Builders of small robot arms, humanoids and exoskeletons make their own joint actuators and buy the gearing from a catalogue. They need a flat strain wave (harmonic drive) reducer for wrists and elbows. The robot's link bolts straight to it and has no bearing of its own.

The actuator fixes one end. Its housing has a 43 mm H7 bore ending in a flat face, with six M2 threads on a 39 mm circle at 0, 90, 135, 180, 270 and 315 degrees. Class 12.9 cap screws enter from the link's side, and shallow pockets may be cut in the face. The motor shaft is 5 mm, with an 18 mm flange standing 4.4 mm past that face. Four M2 screws on an 11 mm circle pass through the flange from the motor's side. The motor's bearings hold the shaft endwise. The link is a flat plate, drilled to suit.

The reducer works indoors in any position, is never regreased, and must not leak onto the link.

| Need | Target or limit |
|---|---|
| Ratio | 50 or 51 |
| Rated output | 4.5 N m at 2,000 rpm input, from a 0.15 N m motor |
| Each start and stop | 13 N m |
| Momentary torque | 25 N m |
| Highest input speed | 8,500 rpm |
| Tilting moment at rest | 40 N m |
| Backlash | 20 arc seconds at most |
| Life at rated output | 7,000 h |
| Length over everything | 18 mm at most |
| Mass | 120 g at most |
| Works cost | €110 at most |
| Volume | 3,000 a year |

The maker is a small gear specialist with turning, milling, gear cutting, grinding and assembly. Outside firms supply castings, forgings, sheet metal, mouldings, heat treatment, coatings, bearings, seals and fasteners.

## Design

**What the joint asks of 43 mm**

Three needs pull against each other.

- Backlash: 20 arc seconds at the teeth's 14.57 mm radius is 0.0014 mm. No cutter holds that, so the flanks must touch on both sides.
- Life: 7,000 h × 60 × 2,000 rpm × 2 waves a turn is 1.7 billion stress reversals. The flexing gear has to stay below its endurance limit.
- Room: the housing screws' 2.2 mm holes start at radius 18.4 mm. Gear and output bearing must fit inside that.

**Choosing the layout**

| Choice | Alternative | Why it loses |
|---|---|---|
| Hat: the flexspline's diaphragm runs outward to a clamped brim | Cup, with a boss behind the tube | 12.6 mm of tube + 2.5 boss + 3.5 output flange = 18.6 mm, over the 18 allowed |
| One mesh | Flat ring running in two toothed rings | Both meshes need preload, and the motor has little torque to spare |
| Crossed rollers between two grooved rings | Two thin ball bearings, 30 × 37 × 4 | The 37 mm outside cuts into the screw holes, which start at 36.8 |
| Rollers loaded through a plugged hole | Split outer ring | Bearing play would depend on the customer's screws |
| Teeth and inner race in one ring | Separate bolted rings | 2.5 mm of wall between tooth roots and pilot has no room for a 3 mm screw head |
| Involute flanks on the flexspline | Double arcs | They spread load better but need a dearer form hob; the cost limit decides |

The housing holds the brim, and the circular spline is the output. With 100 and 102 teeth the ratio is 102/2 = 51.

**A hat only 15 mm long**

The cam lifts the teeth by 0.22 mm at each end of its long axis. That is kept low because a short tube bends sharply. Flexspline tips lie at radius 14.45. Lifted, they reach 0.25 mm past the circular spline's tips at 14.42. On the short axis they pass at least 0.15 mm clear, since the coned tube moves the back of the teeth by only 0.18.

The rim under the teeth is 0.4 mm. It has to carry the teeth from ball to ball, and 0.28 mm would be about a third as stiff. Ovalling alone bends this rim to 3 × 0.22 × 0.2 × 210,000 / 13.9² = 143 MPa.

Behind the teeth the tube is 0.15 mm thick and thins to a 0.1 neck. The diaphragm has a 0.08 mm waist, because a thicker one resists the wave and raises its own stress. At 25 N m the waist's shear is 25,000 / (2π × 15.5² × 0.08) = 207 MPa.

Such walls would warp in a furnace. The flexspline is therefore cut from bar already quenched and tempered, and thinned last.

**Taking out the backlash**

The circular spline's gaps are narrow enough to preload the flexspline's teeth lightly. Flanks on both splines are held to ±0.003 mm and sorted over pins into three classes. Thick teeth go with wide gaps, which costs less than a tighter limit. A 36 mm register, ground true with the outer race, centres the flexspline's spigot.

**Bearing the link**

There are 68 rollers of 1.5 × 1.45 mm on a 33.2 mm circle. A 40 N m moment puts 40,000 / (17 × 16.6 × 0.707) = 200 N on the worst roller. Over 1.05 mm of contact that is 0.418 × √(200 × 210,000 / (1.05 × 0.75)) = 3,050 MPa, below the static limit of 4,000 for fully hard bearing steel. The inner race is 42CrMo4, which hardens less, so its own limit must be worked out from its hardness before release, and then tested. About 0.8 mm of wall remains behind each groove.

The link takes sixteen M1.6 screws on a 32 mm circle. At 25 N m and a friction of 0.15 each must clamp with 25 / (0.016 × 0.15 × 16) = 650 N. That friction is for dry faces, and sealant between them makes it unsure. Four 1.5 mm pins therefore back the screws up, and alone hold 4 × 725 × 0.016 = 46 N m in shear.

**From motor to wave**

Rated output needs 4.5 / (51 × 0.65) = 0.136 N m from the 0.15 N m motor, with 65% efficiency as an estimate. At 25 N m the input sees 0.75 N m, which the four M2 screws hold at about 230 N each.

The flexible ball bearing is bought to our sizes, 20.7 × 27.4 × 3.5. At 8,500 rpm its balls' 24 mm circle gives 204,000 mm/min, an ordinary figure for grease. The shaft centres the cam and holds it endwise, so the reducer has no stop for it.

**Keeping the grease in**

The output turns at up to 8,500 / 51 = 167 rpm, or 0.29 m/s at the 33.2 mm seal land. That is slow enough for a 1 mm O-ring squeezed by 10%. A 0.5 mm O-ring seals under the brim. The housing closes the input side. The flat link covers the open gear at the output face. An O-ring finds no room between the teeth and the link's screws, so a flange sealant that cures hard closes this joint. The same sealant goes on the brim's face, the 43 mm fit and the housing screws. The builder spreads it at mounting, as the mounting sheet shows, and tightens the screws before it cures.

**Pieces and processes**

| Piece | Material | Process | What it asks of the shape |
|---|---|---|---|
| Flexspline | 42CrMo4, hardened bar | Turned, drilled, hobbed, tooth roots shot-peened at the heat treater's, ground, polished | Teeth run out over 1 mm |
| Outer ring | 100Cr6 | Turned from tube, drilled, race induction hardened, ground | Race ground with its plug pinned in |
| Circular spline | 42CrMo4 | Turned from tube, broached, tapped, race and seal land hardened, ground | 29.6 mm bore behind the teeth clears the broach |
| Loading plug | 100Cr6 | Turned, slotted, reamed in its ring, hardened | Stays with its ring |
| Cam | 42CrMo4 | Turned; oval milled and bore reamed in one set-up | Shoulder behind the oval |
| Rollers, wave bearing | 100Cr6, PA6 cage | Bought | |
| Pin, two M2 screws, O-rings | Steel, stainless 304, nitrile | Bought | |

**Assembly and service**

1. Fold the running seal into the outer ring and slide in the circular spline.
2. Feed the rollers through the 4 mm hole, each turned square to its neighbour. Fit the plug and its pin.
3. Lay the brim seal and add the flexspline. The pin stands 1 mm proud and sets the brim's angle.
4. Fit two M2 screws, which hold the unit together until the housing screws clamp it. The brim's four countersunk M1.6 holes stay empty.
5. Push the wave bearing over the cam's nose with retaining compound. Turn this unit in from the toothed end, the only end that gives.
6. Run in and measure backlash.

The housing screws' 2 mm heads end 0.5 mm below the link. A 1.6 mm punch hole lets the pin out for repair. No cable or hose belongs to the reducer.

**Check against the brief**

| Target | Verdict |
|---|---|
| Interfaces | Met; the housing needs two pockets for brim screw heads 0.5 mm high |
| Ratio | Met: 51 |
| 4.5 N m from a 0.15 N m motor | To be tested: 0.136 N m at the estimated efficiency |
| 13 N m at each start | To be tested: tooth roots are estimated at 95% of their fatigue limit, without counting the peening |
| 25 N m for a moment | To be tested: tooth roots are estimated close to yield |
| 8,500 rpm | To be tested for heat |
| 40 N m tilting | To be tested: 3,050 MPa at the rollers, on an inner race softer than bearing steel; the worst housing screw sees 810 N against 1.5 kN of preload |
| 20 arc seconds | To be tested on each unit; 14 expected at worst |
| 7,000 h | To be tested; about 8,000 estimated for the wave bearing |
| Length | Met: 15.8 mm over the screw heads |
| Mass | Met by estimate: 105 g |
| No leaks, no regreasing | To be tested; the joints between link and output face and between brim and housing have no O-ring, so both get a flange sealant that cures hard, and so do the 43 mm fit and the housing screws, because the pockets for the brim screws cut right across the brim's face. A trial must show that none squeezes into the teeth, which start 0.4 mm inside the link's screw holes |
| €110 | Not costed: shop hours and suppliers' prices must be added up before release; served by involute flanks, hardened bar, a milled oval and sorted splines; the peening and the gauging of each waist add to it |
| 3,000 a year | Not shown: turning, hobbing and broaching suit it, but the hours for grinding, gauging, loading rollers and running in must be set against the shop's capacity |

Weak spots:

- A waist 0.02 mm out of size could use up the diaphragm's fatigue margin at 13 N m, so first samples need an endurance run there. A crack there or at a tooth root lets the arm fall, and a brake on the motor can't catch it. Every waist is therefore gauged and kept within half that error, 0.01 mm, which leaves each face of the diaphragm 0.005, and the tooth roots are shot-peened before the walls are thinned. The endurance run must show what margin this gives with waists at both limits, and the flanks must still hold ±0.003 mm. The fall itself stays open: the buyer must be asked for a brake or catch on the link's side.
- Involute teeth bear mostly at their tips until run in.
- The six housing screws hold 6 × 1,500 × 0.15 × 0.0195 = 26 N m, barely above the momentary torque. Their faces must be dry until the sealant goes on, and a slip test must show that the cured joint holds 25 N m with room to spare. If it doesn't, the brim needs pins into the housing, which aren't in the model and need the buyer's agreement.
- The gear can be driven backwards, so a loaded joint needs a brake on its motor.

design.py (build123d, millimetres) builds the pieces and their assembly, and ends with product, the parts list, where each made piece names the folder of its shop programs. Its other words: bodies: what moves as one, the first standing still; joins: how the copies of a body hold; joints: a tree, each at 0 in the pose drawn; flexible: thin and springy; couples: gears, screws, belts and cables; order: each copy with the way it comes from, and how far; show: about six seconds of the product at work; stands: false if it is held, hung or bolted down; mounted: what a wall, door or bench holds; hosted: borne by the machine named in part_of; bends: pressed aside as the other moves; part_of: the larger machine; yearly: how many are made in a year; spec: the ratings, loads, sizes and flows of such a product; tolerances: datums, sizes and fits that matter, by piece.

FILE: design.py
"""Flat hat-type strain wave reducer, size 11, ratio 50, with a crossed roller output bearing.

Each piece is built about the reducer's axis, z, which points to the input side.
Levels named *_Z are measured from the output face.
"""
import math

from build123d import *


# Ratings
RATED_TORQUE, PEAK_TORQUE = 4.5, 25.0  # N m at the output: at 2000 rpm input, and for a moment
INPUT_RPM = 8500
EFFICIENCY = 0.65  # an estimate

# Body
BODY_D = 43.0
THICKNESS = 15.3
BRIM_T = 1.8
RING_W = 11.0
BRIM_Z = THICKNESS - BRIM_T
RING_Z = BRIM_Z - RING_W
EDGE = 0.2
LEAD_IN = 0.3
HOLE_CHAMFER = 0.1
DRILL_POINT = 140

# Holes in brim and outer ring
BOLT_CIRCLE = 39.0
BOLT_D = 2.2
BOLT_ANGLES = (0, 90, 135, 180, 270, 315)
SCREW_ANGLES = (45, 225)
SUNK_ANGLES = (22.5, 112.5, 202.5, 292.5)
SUNK_D, SUNK_HEAD_D, SUNK_RIM = 1.8, 3.3, 0.3  # for countersunk screws M1.6, ISO 7046
M1_6, M2 = 1.6, 2.0
PITCH = {M1_6: 0.35, M2: 0.4}
RING_THREAD, RING_HOLE = 2.8, 4.2  # depths of the thread and of its hole
PLUG_ANGLE = 337.5
PIN_D, PIN_L, PIN_PROUD = 2.0, 10.0, 1.0  # ISO 2338, shut in by the brim; it locks the plug and clocks the brim
PIN_DRILL_D, PIN_DRILL_DEPTH = 1.9, 9.6  # the pin stops where the reamed length ends
PUNCH_D = 1.6  # a punch drives the pin out through this hole
PIN_SEAT_D, PIN_SEAT_DEPTH = 2.1, 1.2

# A spigot behind the brim centres the flexspline in a register that is ground with the race
REGISTER_D, SPIGOT_PLAY = 36.0, 0.01
SPIGOT_L, SPIGOT_NOSE = 0.6, 0.1  # its lead-in narrows by this much a side

# Gear: the cam lifts the flexspline into the circular spline at both ends of its long axis
FLEX_TEETH = 100
RIGID_TEETH = FLEX_TEETH + 2
RATIO = RIGID_TEETH / (RIGID_TEETH - FLEX_TEETH)  # 51 with the brim held, 50 with the circular spline held
MODULE = 0.3
LIFT = 0.22  # at the balls, kept low for so short a hat; the tube cones, so it is 0.25 at the front of the mesh and 0.18 at the back
PRESSURE_ANGLE = 25
PROFILE_SHIFT = -1.75  # brings the teeth down onto a rim of 1.4% of their diameter
TOOTH_THINNING = 0.123
FLEX_ROOT_R = MODULE * (FLEX_TEETH / 2 + PROFILE_SHIFT - 1.25)
FLEX_TIP_R, RIGID_TIP_R = 14.45, 14.42
RIGID_GAP = ((14.38, 0.72), (14.57, 0.426), (14.76, 0.31))  # radius and width of the gap: it preloads the flexspline's tooth, and is free at its mouth
FLANK_LIMIT, FLANK_RUN_OUT = 0.003, 0.008  # plus or minus on each flank of both splines, gauged over pins; and how true the teeth run
# Both splines are sorted over pins into three classes, and thick teeth are paired with wide gaps
# The flexspline's tooth roots are shot-peened before its walls are thinned
# On the long axis the teeth stand 0.28 deep in mesh at the front and 0.21 at the back, with 0.06 at the roots; on the short axis they pass 0.15 clear or more

# Flexspline
FLEX_BORE = 27.7
FLEX_SEAT = 27.4  # the bore closes to this under the teeth: the wave bearing's seat, and a rim that carries the teeth from ball to ball
FLEX_Z = 0.3  # its edge and the wave generator lie this far below the output face, so a flat link seats clear of both
FLEX_L = THICKNESS - FLEX_Z
FLEX_MOUTH, FLEX_MOUTH_L = 0.15, 0.5  # with the bearing's round corner it takes in 0.4 a side, for a step of 0.22
# The diaphragm flexes with the wave at a thin waist, and thickens toward bend and brim, where the mesh's thrust bends it most
TUBE_T, NECK_T, DIAPHRAGM_T = 0.15, 0.1, 0.08
NECK_L, NECK_TAPER = 2.5, 2.0  # ahead of the bend the tube thins to its neck
WAIST_BORE, WAIST_D, WAIST_BLEND = 30.8, 32.8, 4.0
WAIST_LIMIT = 0.01  # plus or minus on the waist's thickness, gauged on every piece; each face gets half
BEND_SWELL, BRIM_SWELL = 0.1, 0.06  # what the diaphragm gains from its waist to the neck, and to the recess's wall
BEND_R = 0.8
BEND_FILLET = 0.75  # behind the bend
RECESS_D, RECESS_FILLET = 35.2, 0.3
RECESS_DEPTH = BRIM_T + SPIGOT_L - DIAPHRAGM_T
FLEX_FACE_W, TOOTH_RUNOUT = 3.8, 1.0

RACE_D = 33.2
RACE_Z = 9.5
RACE_GAP = 0.3  # between the two rings
ROLLERS, ROLLER_D, ROLLER_L, ROLLER_EDGE = 68, 1.5, 1.45, 0.2  # graded for no play, with 0.03 from each to the next
VEE = ROLLER_D / math.sqrt(2)  # from the rollers' circle to the apex of each 90 degree groove
RACE_ROOT = 0.2  # radius in the apex, clear of the rollers' edges
RACE_CASE, RACE_STOCK = 0.5, 0.12
RACE_LIMIT, RACE_RUN_OUT = 0.003, 0.008  # plus or minus on each race, a side, gauged over rollers; and how true all that is ground with it runs
RING_BORE = RACE_D + RACE_GAP
PLUG_D, PLUG_PLAY = 4.0, 0.01  # it is reamed, pinned and ground in its ring, so the race runs on without a step
PLUG_SEAT, PLUG_SUNK = 0.6, 0.2  # depth of the cone that its head stops on, and of its end below the outside
PLUG_SLOT_W, PLUG_SLOT_DEPTH = 1.5, 0.3  # along the race; a blade sets it square

# Seals
SEAL_BORE, SEAL_CORD = 34.0, 1.0  # running O-ring, larger than its land, so that its groove closes it and it is never stretched
SEAL_Z, SEAL_GROOVE_W = 6.2, 1.3
SEAL_LAND_D, SEAL_SQUEEZE = 33.2, 0.1  # hardened and ground
SEAL_RAMP = 0.5  # leads the O-ring onto its land
SEAL_GROOVE_D = SEAL_LAND_D + 2 * (SEAL_CORD - SEAL_SQUEEZE)
GASKET_BORE, GASKET_CORD = 35.0, 0.5  # O-ring under the spigot
GASKET_GAP = 0.4  # also leaves the diaphragm room to flex
REGISTER_DEPTH = SPIGOT_L + GASKET_GAP

# Circular spline, in one piece with the bearing's inner ring
PILOT_D, PILOT_NOSE = 34.5, 0.15
PILOT_L = 4.4
PILOT_ROOM = 0.3  # between the pilot and the outer ring
RIGID_L = 12.2
RIGID_FACE_W, RIGID_LEAD_IN = 3.9, 0.4
RIGID_BORE = 29.6  # wider than the roots, so the broach is drawn right through
# The link takes sixteen M1.6 of class 12.9 at 0.19 N m: on dry faces they hold 34 N m by friction, and with sealant between, its four pins alone hold 46 N m in shear
OUTPUT_HOLES, OUTPUT_CIRCLE = 16, 32.0
OUTPUT_THREAD, OUTPUT_HOLE, OUTPUT_MOUTH = 3.2, 3.9, 0.05
OUTPUT_PINS, OUTPUT_PIN_D, OUTPUT_PIN_DEPTH = 4, 1.5, 3.0  # for coiled pins ISO 8750, each midway between two screws
OUTPUT_PIN_ANGLE = 180 / OUTPUT_HOLES

# Wave generator
HUB_D, HUB_FILLET = 18.0, 0.2
HUB_Z = 10.9
SHAFT_D, SHAFT_CHAMFER = 5.0, 0.7  # H7, for a 5 mm motor shaft
HUB_HOLES, HUB_CIRCLE, HUB_ANGLE = 4, 11.0, 103  # M2, for the flange of the motor shaft; two lie on the long axis
HUB_THREAD = 4.5
SHOULDER_D, SHOULDER_T = 24.2, 0.7
CAM_D = 20.7  # mean diameter of the oval, which is finish milled and not cam ground
CAM_GRIP = 0.005  # a side: a light fit, with retaining compound, that puts 100 MPa in the bearing's ring
CAM_LIMIT = 0.003  # plus or minus on the oval, a side, gauged from the bore
CAM_NOSE, CAM_NOSE_ANGLE = 0.4, 30  # the lead-in is deeper than the lift, so the round ring starts on it
WAVE_W = 3.5
CAM_L = HUB_Z - FLEX_Z
WAVE_D = FLEX_SEAT - 0.01
WAVE_RING_T, WAVE_GROOVE, WAVE_EDGE = 0.6, 0.18, 0.25
WAVE_PLAY = 0.02  # radial clearance as bought, on the diameter; the fit takes half of it
BALLS, BALL_D = 23, 2.5
INNER_TRACK_D = CAM_D + 2 * (WAVE_RING_T - WAVE_GROOVE)
OUTER_TRACK_D = INNER_TRACK_D + 2 * BALL_D + WAVE_PLAY
BALL_CIRCLE = INNER_TRACK_D + 2 * CAM_GRIP + BALL_D
GROOVE_R = 0.52 * BALL_D
CAGE_D = 25.3
CAGE_BORE, CAGE_W = 22.8, 2.35
CAGE_POCKET_D, CAGE_PRONG = 2.56, 0.7

# Brim screw M2 x 4, thin flat head, cross recess; the two hold the unit together until the actuator's bolts clamp the brim
SCREW_L = 4.0
SCREW_HEAD_D, SCREW_HEAD_H = 3.5, 0.5
CROSS_SPAN, CROSS_W, CROSS_DEPTH = 2.2, 0.5, 1.2
SCREW_TURNS = (5, 58)


def polar(radius, angle):
    return radius * math.cos(math.radians(angle)), radius * math.sin(math.radians(angle))


def on_bolt_circle(angles, z=0.0):
    return [(*polar(BOLT_CIRCLE / 2, angle), z) for angle in angles]


def corner(section, radius, z):
    return section.vertices().sort_by_distance((radius, z))[0]


def flex_flank():
    """Radius and half angle of a flexspline gap on the involute, from its root to just past the tips."""
    def involute(angle):
        return math.tan(angle) - angle

    pressure, pitch_d = math.radians(PRESSURE_ANGLE), MODULE * FLEX_TEETH
    half = (MODULE * (math.pi / 2 - 2 * PROFILE_SHIFT * math.tan(pressure)) + TOOTH_THINNING) / pitch_d - involute(pressure)
    return [(radius, math.degrees(half + involute(math.acos(pitch_d / 2 * math.cos(pressure) / radius))))
            for radius in (FLEX_ROOT_R, (FLEX_ROOT_R + FLEX_TIP_R) / 2, FLEX_TIP_R + MODULE / 4)]


def rigid_flank():
    """Radius and half angle of a circular spline gap, from just inside the tips to its root."""
    return [(radius, math.degrees(width / 2 / radius)) for radius, width in RIGID_GAP]


def tooth_gaps(flank, count):
    """A ring of gaps with arcs for flanks, the first on the x axis; flank: three (radius, half angle), from the inside out."""
    with BuildSketch() as gap:
        with BuildLine():
            lower, upper = ([polar(radius, side * half) for radius, half in flank] for side in (-1, 1))
            ThreePointArc(*lower)
            ThreePointArc(lower[-1], (flank[-1][0], 0), upper[-1])
            ThreePointArc(*upper)
            ThreePointArc(upper[0], (flank[0][0], 0), lower[0])
        make_face()
    return [gap.face().rotate(Axis.Z, k * 360 / count) for k in range(count)]


def race_section(z):
    """The square track of the crossed rollers, in the XZ plane."""
    with BuildSketch(Plane.XZ) as track:
        with Locations((RACE_D / 2, z)):
            RectangleRounded(ROLLER_D, ROLLER_D, RACE_ROOT, rotation=45)
    return track.sketch


def tapped_hole(size, thread, depth, mouth=HOLE_CHAMFER):
    """What tap drill, tap and countersink take away below z = 0."""
    major, core = size / 2, (size - PITCH[size]) / 2
    point = core / math.tan(math.radians(DRILL_POINT / 2))
    with BuildPart(mode=Mode.PRIVATE) as hole:
        with BuildSketch(Plane.XZ):
            Polygon((0, 0), (major + mouth, 0), (major, -mouth), (major, -thread), (core, -thread),
                    (core, -depth), (0, -depth - point), align=None)
        revolve(axis=Axis.Z)
    return hole.part


def oval(mean_d):
    """Half axes of an oval of the wave generator."""
    return mean_d / 2 + LIFT, mean_d / 2 - LIFT


def ball_places():
    long, short = oval(BALL_CIRCLE)
    angles = [k * 360 / BALLS for k in range(BALLS)]
    return [polar(long * short / math.hypot(polar(short, a)[0], polar(long, a)[1]), a) for a in angles]


def oval_groove(mean_d):
    """The groove of a wave bearing's ring, its centre on an oval of this mean diameter."""
    long, short = oval(mean_d)
    with BuildPart(mode=Mode.PRIVATE) as groove:
        with BuildLine() as track:
            EllipticalCenterArc((0, 0), long, short, start_angle=0, arc_size=360)
        with BuildSketch(Plane.XZ):
            with Locations((long, 0)):
                Circle(GROOVE_R)
        sweep(path=track.line)
    return groove.part


def make_flexspline():
    """The hat, round as it is made; z = 0 at the toothed edge. The wave generator springs it into mesh."""
    seat, bore, recess, spigot, rim = FLEX_SEAT / 2, FLEX_BORE / 2, RECESS_D / 2, (REGISTER_D - SPIGOT_PLAY) / 2, BODY_D / 2
    tube, neck, waist_in, waist_out = bore + TUBE_T, bore + NECK_T, WAIST_BORE / 2, WAIST_D / 2
    back, floor = FLEX_L - BRIM_T, FLEX_L - RECESS_DEPTH
    under = back - SPIGOT_L
    with BuildPart() as flexspline:
        with BuildSketch(Plane.XZ) as section:
            Polygon((seat, FLEX_MOUTH_L), (seat + FLEX_MOUTH, 0), (FLEX_TIP_R - EDGE, 0), (FLEX_TIP_R, EDGE), (FLEX_TIP_R, FLEX_FACE_W),
                    (tube, FLEX_FACE_W + TOOTH_RUNOUT), (tube, under - NECK_L - NECK_TAPER), (neck, under - NECK_L), (neck, under - BEND_SWELL),
                    (waist_in, under), (spigot - SPIGOT_NOSE, under), (spigot, under + LEAD_IN), (spigot, back), (rim, back), (rim, FLEX_L),
                    (recess, FLEX_L), (recess, floor + BRIM_SWELL), (waist_out, floor), (bore, floor),
                    (bore, FLEX_FACE_W + TOOTH_RUNOUT), (seat, FLEX_FACE_W), align=None)
            fillet(corner(section, bore, floor), BEND_R)
            fillet(corner(section, neck, under - BEND_SWELL), BEND_FILLET)
            fillet([corner(section, waist_in, under), corner(section, waist_out, floor)], WAIST_BLEND)
            fillet(corner(section, recess, floor + BRIM_SWELL), RECESS_FILLET)
            chamfer([corner(section, rim, FLEX_L), corner(section, recess, FLEX_L)], EDGE)
            chamfer(corner(section, rim, back), EDGE / 2)
        revolve(axis=Axis.Z)
        extrude(tooth_gaps(flex_flank(), FLEX_TEETH), FLEX_FACE_W + TOOTH_RUNOUT, dir=(0, 0, 1), mode=Mode.SUBTRACT)
        # Holes of the brim
        with Locations(*on_bolt_circle(BOLT_ANGLES + SCREW_ANGLES, FLEX_L)):
            CounterSinkHole(BOLT_D / 2, BOLT_D / 2 + HOLE_CHAMFER, BRIM_T, 90)
        with Locations(*on_bolt_circle(SUNK_ANGLES, FLEX_L)):
            Cylinder(SUNK_HEAD_D / 2, SUNK_RIM, align=(Align.CENTER, Align.CENTER, Align.MAX), mode=Mode.SUBTRACT)
        with Locations(*on_bolt_circle(SUNK_ANGLES, FLEX_L - SUNK_RIM)):
            CounterSinkHole(SUNK_D / 2, SUNK_HEAD_D / 2, BRIM_T, 90)
        with BuildSketch(Plane.XY.offset(back)):
            with Locations(*on_bolt_circle([PLUG_ANGLE])):
                Circle(PIN_SEAT_D / 2)
        extrude(amount=PIN_SEAT_DEPTH, mode=Mode.SUBTRACT)
    return flexspline.part


def make_outer_ring():
    """The body, and the outer race of the crossed rollers; z = 0 at its face on the output side."""
    bore, rim, race_z = RING_BORE / 2, BODY_D / 2, RACE_Z - RING_Z
    mouth, mouth_depth = PILOT_D / 2 + PILOT_ROOM, PILOT_L + PILOT_ROOM - RING_Z
    register, floor = REGISTER_D / 2, RING_W - REGISTER_DEPTH
    with BuildPart() as ring:
        with BuildSketch(Plane.XZ) as section:
            Polygon((mouth, 0), (rim, 0), (rim, RING_W), (register, RING_W), (register, floor), (bore, floor),
                    (bore, mouth_depth), (mouth, mouth_depth), align=None)
            chamfer([corner(section, rim, 0), corner(section, mouth, 0)], LEAD_IN)
            chamfer([corner(section, rim, RING_W), corner(section, bore, floor), corner(section, bore, mouth_depth)], EDGE)
            chamfer(corner(section, register, RING_W), EDGE / 2)
            with Locations((bore, SEAL_Z - RING_Z)):
                Rectangle(SEAL_GROOVE_D - RING_BORE, SEAL_GROOVE_W, mode=Mode.SUBTRACT)
        revolve(axis=Axis.Z)
        revolve(race_section(race_z), axis=Axis.Z, mode=Mode.SUBTRACT)
        with Locations(*on_bolt_circle(BOLT_ANGLES, RING_W)):
            Hole(BOLT_D / 2)
        with Locations(*on_bolt_circle(SCREW_ANGLES, RING_W)):
            add(tapped_hole(M2, RING_THREAD, RING_HOLE), mode=Mode.SUBTRACT)
        with Locations(*on_bolt_circle(SUNK_ANGLES, RING_W)):
            add(tapped_hole(M1_6, RING_THREAD, RING_HOLE), mode=Mode.SUBTRACT)
        with Locations(*on_bolt_circle([PLUG_ANGLE], RING_W)):
            CounterSinkHole(PIN_D / 2, PIN_D / 2 + HOLE_CHAMFER, PIN_L - PIN_PROUD, 90)
            Hole(PIN_DRILL_D / 2, PIN_DRILL_DEPTH)
            Hole(PUNCH_D / 2)
        # Loading hole for the rollers
        with Locations(Plane((*polar(rim, PLUG_ANGLE), race_z), z_dir=(*polar(1, PLUG_ANGLE), 0))):
            CounterSinkHole(PLUG_D / 2, PLUG_D / 2 + PLUG_SEAT, rim - RACE_D / 2, 90)
    return ring.part


def make_circular_spline():
    """The output: inner teeth and the inner race in one ring; z = 0 at the output face."""
    pilot, seal_land, race_land, bore = PILOT_D / 2, SEAL_LAND_D / 2, (RACE_D - RACE_GAP) / 2, RIGID_BORE / 2
    seal_end, teeth_end = SEAL_Z + SEAL_GROOVE_W / 2, RIGID_FACE_W + RIGID_LEAD_IN
    with BuildPart() as spline:
        with BuildSketch(Plane.XZ) as section:
            Polygon((RIGID_TIP_R, 0), (pilot - PILOT_NOSE, 0), (pilot, LEAD_IN), (pilot, PILOT_L), (seal_land, PILOT_L), (seal_land, seal_end),
                    (race_land, seal_end + SEAL_RAMP), (race_land, RIGID_L), (bore, RIGID_L), (bore, teeth_end), (RIGID_TIP_R, RIGID_FACE_W), align=None)
            chamfer([corner(section, race_land, RIGID_L), corner(section, bore, RIGID_L)], LEAD_IN)
            chamfer([corner(section, RIGID_TIP_R, 0), corner(section, pilot, PILOT_L)], EDGE)
        revolve(axis=Axis.Z)
        revolve(race_section(RACE_Z), axis=Axis.Z, mode=Mode.SUBTRACT)
        extrude(tooth_gaps(rigid_flank(), RIGID_TEETH), teeth_end, dir=(0, 0, 1), mode=Mode.SUBTRACT)
        with PolarLocations(OUTPUT_CIRCLE / 2, OUTPUT_HOLES):
            add(tapped_hole(M1_6, OUTPUT_THREAD, OUTPUT_HOLE, OUTPUT_MOUTH), rotation=(180, 0, 0), mode=Mode.SUBTRACT)
        with PolarLocations(OUTPUT_CIRCLE / 2, OUTPUT_PINS, OUTPUT_PIN_ANGLE):
            with Locations(Rot(180, 0, 0)):
                CounterSinkHole(OUTPUT_PIN_D / 2, OUTPUT_PIN_D / 2 + HOLE_CHAMFER, OUTPUT_PIN_DEPTH, 90)
    return spline.part


def make_loading_plug():
    """Closes the loading hole and completes the outer race; it lies along x, at its radius from the axis."""
    shank, seat, end = (PLUG_D - PLUG_PLAY) / 2, BODY_D / 2 - PLUG_SEAT, BODY_D / 2 - PLUG_SUNK
    head = PLUG_D / 2 + PLUG_SEAT / 2
    with BuildPart() as plug:
        with BuildSketch():
            Polygon((RACE_D / 2, 0), (end, 0), (end, head), (seat + PLUG_SEAT / 2, head), (seat - PLUG_PLAY / 2, shank), (RACE_D / 2, shank), align=None)
        revolve(axis=Axis.X)
        Cylinder(RING_BORE / 2, PLUG_D, mode=Mode.SUBTRACT)
        revolve(race_section(0), axis=Axis.Z, mode=Mode.SUBTRACT)
        with Locations((BOLT_CIRCLE / 2, 0)):
            Hole(PIN_D / 2)
        with Locations((end, 0)):
            Box(2 * PLUG_SLOT_DEPTH, 2 * PLUG_D, PLUG_SLOT_W, mode=Mode.SUBTRACT)
    return plug.part


def make_cam():
    """Oval cam, shoulder and input hub; z = 0 at the cam's free face, its long axis along x."""
    bore, hub, disc, disc_top = SHAFT_D / 2, HUB_D / 2, SHOULDER_D / 2, WAVE_W + SHOULDER_T
    with BuildPart() as cam:
        with BuildSketch():
            Ellipse(*oval(CAM_D + 2 * CAM_GRIP))
        extrude(amount=WAVE_W)
        nose = cam.faces().sort_by(Axis.Z)[0]
        chamfer(nose.edges(), CAM_NOSE, CAM_NOSE / math.tan(math.radians(CAM_NOSE_ANGLE)), reference=nose)
        with BuildSketch(Plane.XZ) as section:
            Polygon((0, WAVE_W), (disc, WAVE_W), (disc, disc_top), (hub, disc_top), (hub, CAM_L), (0, CAM_L), align=None)
            fillet(corner(section, hub, disc_top), HUB_FILLET)
            chamfer(corner(section, hub, CAM_L), EDGE)
            chamfer(corner(section, disc, disc_top), EDGE / 2)
        revolve(axis=Axis.Z)
        with Locations((0, 0, CAM_L)):
            CounterSinkHole(bore, bore + SHAFT_CHAMFER, CAM_L, 90)
            with PolarLocations(HUB_CIRCLE / 2, HUB_HOLES):
                add(tapped_hole(M2, HUB_THREAD, CAM_L, EDGE), mode=Mode.SUBTRACT)
        with Locations(Rot(180, 0, 0)):
            CounterSinkHole(bore, bore + LEAD_IN, 1, 90)
    return cam.part


def make_wave_inner_ring():
    """As it sits on the cam; z = 0 in the plane of the balls."""
    with BuildPart() as ring:
        with BuildSketch():
            Ellipse(*oval(CAM_D + 2 * WAVE_RING_T))
            Ellipse(*oval(CAM_D), mode=Mode.SUBTRACT)
        extrude(amount=WAVE_W / 2, both=True)
        chamfer(ring.edges().filter_by(GeomType.ELLIPSE).group_by(SortBy.LENGTH)[0], EDGE / 2)
        add(oval_groove(BALL_CIRCLE - BALL_D + 2 * GROOVE_R), mode=Mode.SUBTRACT)
    return ring.part


def make_wave_outer_ring():
    """As the balls hold it, oval; z = 0 in the plane of the balls."""
    with BuildPart() as ring:
        with BuildSketch():
            Ellipse(*oval(WAVE_D))
            Ellipse(*oval(WAVE_D - 2 * WAVE_RING_T), mode=Mode.SUBTRACT)
        extrude(amount=WAVE_W / 2, both=True)
        fillet(ring.edges().filter_by(GeomType.ELLIPSE).group_by(SortBy.LENGTH)[-1], WAVE_EDGE)
        add(oval_groove(OUTER_TRACK_D - 2 * GROOVE_R), mode=Mode.SUBTRACT)
    return ring.part


def make_wave_cage():
    """A crown that snaps over the balls, its back toward the cam's shoulder; z = 0 in the plane of the balls."""
    with BuildPart() as cage:
        with BuildSketch(Plane.XY.offset(-CAGE_PRONG)):
            Circle(CAGE_D / 2)
            Circle(CAGE_BORE / 2, mode=Mode.SUBTRACT)
        extrude(amount=CAGE_W)
        with PolarLocations(BALL_CIRCLE / 2, BALLS):
            Cylinder(CAGE_POCKET_D / 2, BALL_D, rotation=(0, 90, 0), mode=Mode.SUBTRACT)
    return cage.part


def make_wave_ball():
    with BuildPart() as ball:
        Sphere(BALL_D / 2)
    return ball.part


def make_roller():
    with BuildPart() as roller:
        Cylinder(ROLLER_D / 2, ROLLER_L)
        chamfer(roller.edges().filter_by(GeomType.CIRCLE), ROLLER_EDGE)
    return roller.part


def make_pin():
    with BuildPart() as pin:
        Cylinder(PIN_D / 2, PIN_L, align=(Align.CENTER, Align.CENTER, Align.MIN))
        chamfer(pin.edges().filter_by(GeomType.CIRCLE), EDGE)
    return pin.part


def make_running_seal():
    """As its groove holds it."""
    with BuildPart() as seal:
        Torus((SEAL_LAND_D + SEAL_GROOVE_D) / 4, SEAL_CORD / 2)
    return seal.part


def make_brim_seal():
    with BuildPart() as seal:
        Torus((GASKET_BORE + GASKET_CORD) / 2, GASKET_CORD / 2)
    return seal.part


def make_brim_screw():
    with BuildPart() as screw:
        Cylinder(SCREW_HEAD_D / 2, SCREW_HEAD_H, align=(Align.CENTER, Align.CENTER, Align.MIN))
        fillet(screw.edges().sort_by(Axis.Z)[-1], EDGE / 2)
        Cylinder(M2 / 2, SCREW_L, align=(Align.CENTER, Align.CENTER, Align.MAX))
        chamfer(screw.edges().sort_by(Axis.Z)[0], EDGE)
        tip = SCREW_HEAD_H - CROSS_DEPTH
        for plane in (Plane.XZ, Plane.YZ):
            with BuildSketch(plane):
                Polygon((-CROSS_SPAN / 2, SCREW_HEAD_H), (-CROSS_W / 2, tip), (CROSS_W / 2, tip), (CROSS_SPAN / 2, SCREW_HEAD_H), align=None)
            extrude(amount=CROSS_W / 2, both=True, mode=Mode.SUBTRACT)
        with Locations((0, 0, tip)):
            Cone(CROSS_W / 2, CROSS_W * 1.2, CROSS_DEPTH, align=(Align.CENTER, Align.CENTER, Align.MIN), mode=Mode.SUBTRACT)
    return screw.part


# The axis is level, with the brim's face at y = 0 and the output toward +y
UNIT = Location((0, THICKNESS, BODY_D / 2), (90, 0, 0))
WAVE = UNIT * Location((0, 0, FLEX_Z), (0, 0, HUB_ANGLE))
WAVE_BEARING = WAVE * Pos(0, 0, WAVE_W / 2)
CENTRE, FRONT, BACK = [0, 0, BODY_D / 2], [0, -1, 0], [0, 1, 0]
ROLLER_STEP = 360 / ROLLERS

if __name__ == "__main__":
    roller, ball, screw = make_roller(), make_wave_ball(), make_brim_screw()
    roller_places = [Rot(0, 0, PLUG_ANGLE + k * ROLLER_STEP) * Location((RACE_D / 2, 0, RACE_Z), (0, 45 * (-1) ** k, 0)) for k in range(ROLLERS)]
    screw_places = [Location(at, (0, 0, turn)) for at, turn in zip(on_bolt_circle(SCREW_ANGLES, THICKNESS), SCREW_TURNS)]
    assembly = Compound(children=[
        UNIT * Pos(0, 0, RING_Z) * make_outer_ring(),  # Outer ring-1
        UNIT * Pos(0, 0, FLEX_Z) * make_flexspline(),  # Flexspline-1
        UNIT * make_circular_spline(),  # Circular spline-1
        UNIT * Location((0, 0, RACE_Z), (0, 0, PLUG_ANGLE)) * make_loading_plug(),  # Loading plug-1
        *[UNIT * place * roller for place in roller_places],  # Roller
        UNIT * Pos(*polar(BOLT_CIRCLE / 2, PLUG_ANGLE), BRIM_Z + PIN_PROUD - PIN_L) * make_pin(),  # Pin-1
        UNIT * Pos(0, 0, SEAL_Z) * make_running_seal(),  # Running seal-1
        UNIT * Pos(0, 0, BRIM_Z - SPIGOT_L - GASKET_GAP / 2) * make_brim_seal(),  # Brim seal-1
        *[UNIT * place * screw for place in screw_places],  # Brim screw
        WAVE * make_cam(),  # Wave generator cam-1
        WAVE_BEARING * make_wave_inner_ring(),  # Wave bearing inner ring-1
        WAVE_BEARING * make_wave_outer_ring(),  # Wave bearing outer ring-1
        WAVE_BEARING * make_wave_cage(),  # Wave bearing cage-1
        *[WAVE_BEARING * Pos(at) * ball for at in ball_places()],  # Wave bearing ball
    ])

WAVE_UNIT = f"flexible ball bearing {CAM_D:g} x {FLEX_SEAT:g} x {WAVE_W:g}, size 11"  # a bearing maker supplies it to the gear's sizes
BALL_NAMES = [f"Wave bearing ball-{k + 1}" for k in range(BALLS)]
ROLLER_NAMES = [f"Roller-{k + 1}" for k in range(ROLLERS)]
WAVE_NAMES = ["Wave bearing inner ring-1", "Wave bearing outer ring-1", "Wave bearing cage-1", *BALL_NAMES]
RADIAL = [polar(1, PLUG_ANGLE)[0], 0, polar(1, PLUG_ANGLE)[1]]


def feed_roller(k):
    """Through the loading hole, then round the track to its place."""
    step = {"put": [ROLLER_NAMES[k]], "from": RADIAL, "travel": 10}
    if k:
        step["turn"] = {"at": CENTRE, "axis": FRONT, "angle": (ROLLERS - k if k > ROLLERS / 2 else -k) * ROLLER_STEP}
    return step


# No motor, brake, encoder or cable belongs to the reducer: the actuator's motor shaft centres the cam and holds it endwise, level with the flexspline's edge
# Teeth and both bearings are greased; the grease is no piece here, nor is the flange sealant that the builder puts on link, brim, 43 mm fit and housing screws
product = {
    "name": "Strain wave reducer, size 11, ratio 50",
    "yearly": 3000,
    "part_of": "robot joint actuator",
    "stands": False,
    "mounted": ["Outer ring-1"],
    "pieces": {
        "Flexspline": {"folder": "flexspline", "material": "alloy steel 42CrMo4", "finish": "bright steel", "flexible": True},
        "Outer ring": {"folder": "outer_ring", "material": "bearing steel 100Cr6", "finish": "blackened steel",
                       "threads": [{"male": False, "d": M2, "pitch": PITCH[M2], "from": [x, y, RING_W], "to": [x, y, RING_W - RING_THREAD]} for x, y, _ in on_bolt_circle(SCREW_ANGLES)]},
        "Circular spline": {"folder": "circular_spline", "material": "alloy steel 42CrMo4", "finish": "bright steel"},
        "Loading plug": {"folder": "loading_plug", "material": "bearing steel 100Cr6", "finish": "blackened steel"},
        "Wave generator cam": {"folder": "cam", "material": "alloy steel 42CrMo4", "finish": "bright steel"},
        "Roller": {"bought": f"cylindrical bearing roller {ROLLER_D:g} x {ROLLER_L:g}, hardened and ground", "material": "bearing steel 100Cr6", "finish": "bright steel"},
        "Pin": {"bought": f"ISO2338 {PIN_D:g}x{PIN_L:g}"},
        "Running seal": {"bought": f"ORING {SEAL_BORE:g}x{SEAL_CORD:g}", "material": "rubber NBR"},
        "Brim seal": {"bought": f"ORING {GASKET_BORE:g}x{GASKET_CORD:g}", "material": "rubber NBR"},
        "Brim screw": {"bought": "thin flat head screw M2x4, cross recess, with locking patch", "material": "stainless steel 304", "finish": "stainless steel",
                       "threads": [{"male": True, "d": M2, "pitch": PITCH[M2], "from": [0, 0, 0], "to": [0, 0, -SCREW_L]}]},
        "Wave bearing inner ring": {"bought": WAVE_UNIT, "material": "bearing steel 100Cr6", "finish": "bright steel"},
        "Wave bearing outer ring": {"bought": WAVE_UNIT, "material": "bearing steel 100Cr6", "finish": "bright steel", "flexible": True},
        "Wave bearing ball": {"bought": WAVE_UNIT, "material": "bearing steel 100Cr6", "finish": "bright steel"},
        "Wave bearing cage": {"bought": WAVE_UNIT, "material": "PA6", "finish": "dark grey plastic"},
    },
    "bodies": {
        "housing": ["Outer ring-1", "Flexspline-1"],
        "output": ["Circular spline-1", *ROLLER_NAMES],
        "wave generator": ["Wave generator cam-1", *WAVE_NAMES],
    },
    "joins": [
        ["Wave bearing inner ring-1", "Wave generator cam-1", "press"],
    ],
    "joints": [
        {"name": "input", "type": "hinge", "on": "housing", "moves": "wave generator", "at": CENTRE, "axis": FRONT, "hosted": True},
        {"name": "output", "type": "hinge", "on": "housing", "moves": "output", "at": CENTRE, "axis": FRONT},
    ],
    "couples": [
        {"follows": "output", "drive": "input", "ratio": 1 / RATIO, "between": ["Circular spline-1", "Wave bearing outer ring-1"]},
    ],
    "bends": [["Flexspline-1", "Wave bearing outer ring-1"]],
    "order": [
        {"put": ["Outer ring-1"]},
        {"put": ["Running seal-1"], "from": BACK, "travel": 8},  # folded into its groove
        {"put": ["Circular spline-1"], "from": BACK, "travel": 15},
        *[feed_roller(k) for k in sorted(range(ROLLERS), key=lambda k: -min(k, ROLLERS - k))],
        {"put": ["Loading plug-1"], "from": RADIAL, "travel": 8},  # the one that was ground in this ring
        {"put": ["Pin-1"], "from": FRONT, "travel": 14},
        {"put": ["Brim seal-1"], "from": FRONT, "travel": 5},
        {"put": ["Flexspline-1"], "from": FRONT, "travel": 20},  # its teeth spring aside by 0.03 where tip meets tip
        {"put": ["Brim screw-1", "Brim screw-2"], "from": FRONT, "travel": 8},
        {"group": "wave generator", "steps": [
            {"put": ["Wave generator cam-1"]},
            {"put": WAVE_NAMES, "from": BACK, "travel": 8},  # comes round, and the cam's nose springs it onto the oval
        ]},
        # Only the toothed end of the tube gives: the wave generator is turned as it goes in there, and springs it into mesh
        {"put": ["@wave generator"], "from": BACK, "travel": 15},
    ],
    "show": [{"move": {"input": 45 * RATIO}, "seconds": 6, "steady": True}],
    # Teeth, races, spigot and register run true to one axis, which keeps the two splines within 0.015 of each other
    # "profiles" are the working faces that are neither round nor plane: limits a side, and run-out to the datums
    "tolerances": {
        "Outer ring": {"general": "ISO 2768-fH", "datums": [[BOLT_CIRCLE / 2 + BOLT_D / 2 + EDGE, 0, RING_W], [REGISTER_D / 2, 0, RING_W - SPIGOT_L / 2]],
                       "features": [{"at": [0, 0, RING_W - SPIGOT_L / 2], "d": REGISTER_D, "size": "H5"},
                                    {"at": [0, 0, RING_W / 2], "d": BODY_D, "size": "h7", "position": 0.01},
                                    {"at": [0, 0, RACE_Z - RING_Z + ROLLER_D], "d": RING_BORE, "size": "JS6", "position": RACE_RUN_OUT},
                                    {"at": [0, 0, SEAL_Z - RING_Z], "d": SEAL_GROOVE_D, "size": "JS8"},
                                    {"at": [*polar((BOLT_CIRCLE - PIN_D) / 2 - EDGE, PLUG_ANGLE), RACE_Z - RING_Z], "d": PLUG_D, "size": "H8"}],
                       "profiles": [{"of": "race, with the plug in", "limit": RACE_LIMIT, "run_out": RACE_RUN_OUT, "ra": 0.2}]},
        "Loading plug": {"general": "ISO 2768-fH", "features": [{"at": [(BOLT_CIRCLE - PIN_D) / 2 - EDGE, 0, 0], "d": PLUG_D - PLUG_PLAY, "size": "js6"}]},
        "Flexspline": {"general": "ISO 2768-fH", "datums": [[BOLT_CIRCLE / 2 + BOLT_D / 2 + EDGE, 0, FLEX_L - BRIM_T], [(REGISTER_D - SPIGOT_PLAY) / 2, 0, FLEX_L - BRIM_T - LEAD_IN / 2]],
                       "features": [{"at": [(REGISTER_D - SPIGOT_PLAY) / 2, 0, FLEX_L - BRIM_T - LEAD_IN / 2], "size": [0, 0.008]},
                                    {"at": [0, 0, WAVE_W / 2], "d": FLEX_SEAT, "size": "H5", "position": 0.007, "ra": 0.2},
                                    {"at": [0, 0, FLEX_L / 2], "d": FLEX_BORE, "size": "H5", "position": 0.007, "ra": 0.2},
                                    {"at": [0, 0, FLEX_FACE_W / 2], "d": 2 * FLEX_TIP_R, "size": "js6", "position": 0.01},
                                    {"at": [0, 0, FLEX_L - BRIM_T / 2], "d": BODY_D, "size": "h7"},
                                    {"at": [0, 0, FLEX_L - RECESS_DEPTH - NECK_L / 2], "d": FLEX_BORE + 2 * NECK_T, "size": "js7", "position": 0.01, "ra": 0.2},
                                    {"at": [(FLEX_BORE + RECESS_D) / 4, 0, FLEX_L - BRIM_T - SPIGOT_L], "place": WAIST_LIMIT / 2, "ra": 0.2},
                                    {"at": [(FLEX_BORE + RECESS_D) / 4, 0, FLEX_L - RECESS_DEPTH], "place": WAIST_LIMIT / 2, "ra": 0.2}],
                       "profiles": [{"of": "tooth flanks", "limit": FLANK_LIMIT, "run_out": FLANK_RUN_OUT, "ra": 0.4}]},
        "Circular spline": {"general": "ISO 2768-fH", "datums": [[*polar(OUTPUT_CIRCLE / 2, -OUTPUT_PIN_ANGLE), 0], [PILOT_D / 2, 0, PILOT_L / 2]],
                            "features": [{"at": [0, 0, PILOT_L / 2], "d": PILOT_D, "size": "h6"},
                                         {"at": [0, 0, RIGID_FACE_W / 2], "d": 2 * RIGID_TIP_R, "size": "JS7", "position": 0.01},
                                         {"at": [0, 0, SEAL_Z], "d": SEAL_LAND_D, "size": "js6", "position": RACE_RUN_OUT, "ra": 0.2}],
                            "profiles": [{"of": "race", "limit": RACE_LIMIT, "run_out": RACE_RUN_OUT, "ra": 0.2},
                                         {"of": "tooth flanks", "limit": FLANK_LIMIT, "run_out": FLANK_RUN_OUT, "ra": 0.4}]},
        "Wave generator cam": {"general": "ISO 2768-fH", "datums": [[HUB_D / 2 - 1, 0, CAM_L], [SHAFT_D / 2, 0, CAM_L / 2]],
                               "features": [{"at": [0, 0, CAM_L / 2], "d": SHAFT_D, "size": "H7"}],
                               "profiles": [{"of": "oval", "limit": CAM_LIMIT, "run_out": 0.005, "ra": 0.4}]},
        "together": [["Outer ring", "Loading plug"]],
    },
    "spec": {
        "grams": 105,
        "size": [BODY_D, THICKNESS + SCREW_HEAD_H, BODY_D],
        "rpm": INPUT_RPM,
        "mates": [["Flexspline-1", f"PCD {BOLT_CIRCLE:g}"], ["Circular spline-1", f"PCD {OUTPUT_CIRCLE:g}"], ["Wave generator cam-1", f"PCD {HUB_CIRCLE:g}"]],
        "loads": [{"joint": "output", "newton_metres": PEAK_TORQUE}],
        "work": [{"drive": "input", "by": "motor", "out": "output", "travel": 360 / RATIO, "newtons": 1000 * RATED_TORQUE,
                  "rated": 1000 * RATED_TORQUE / RATIO / EFFICIENCY}],
    },
}
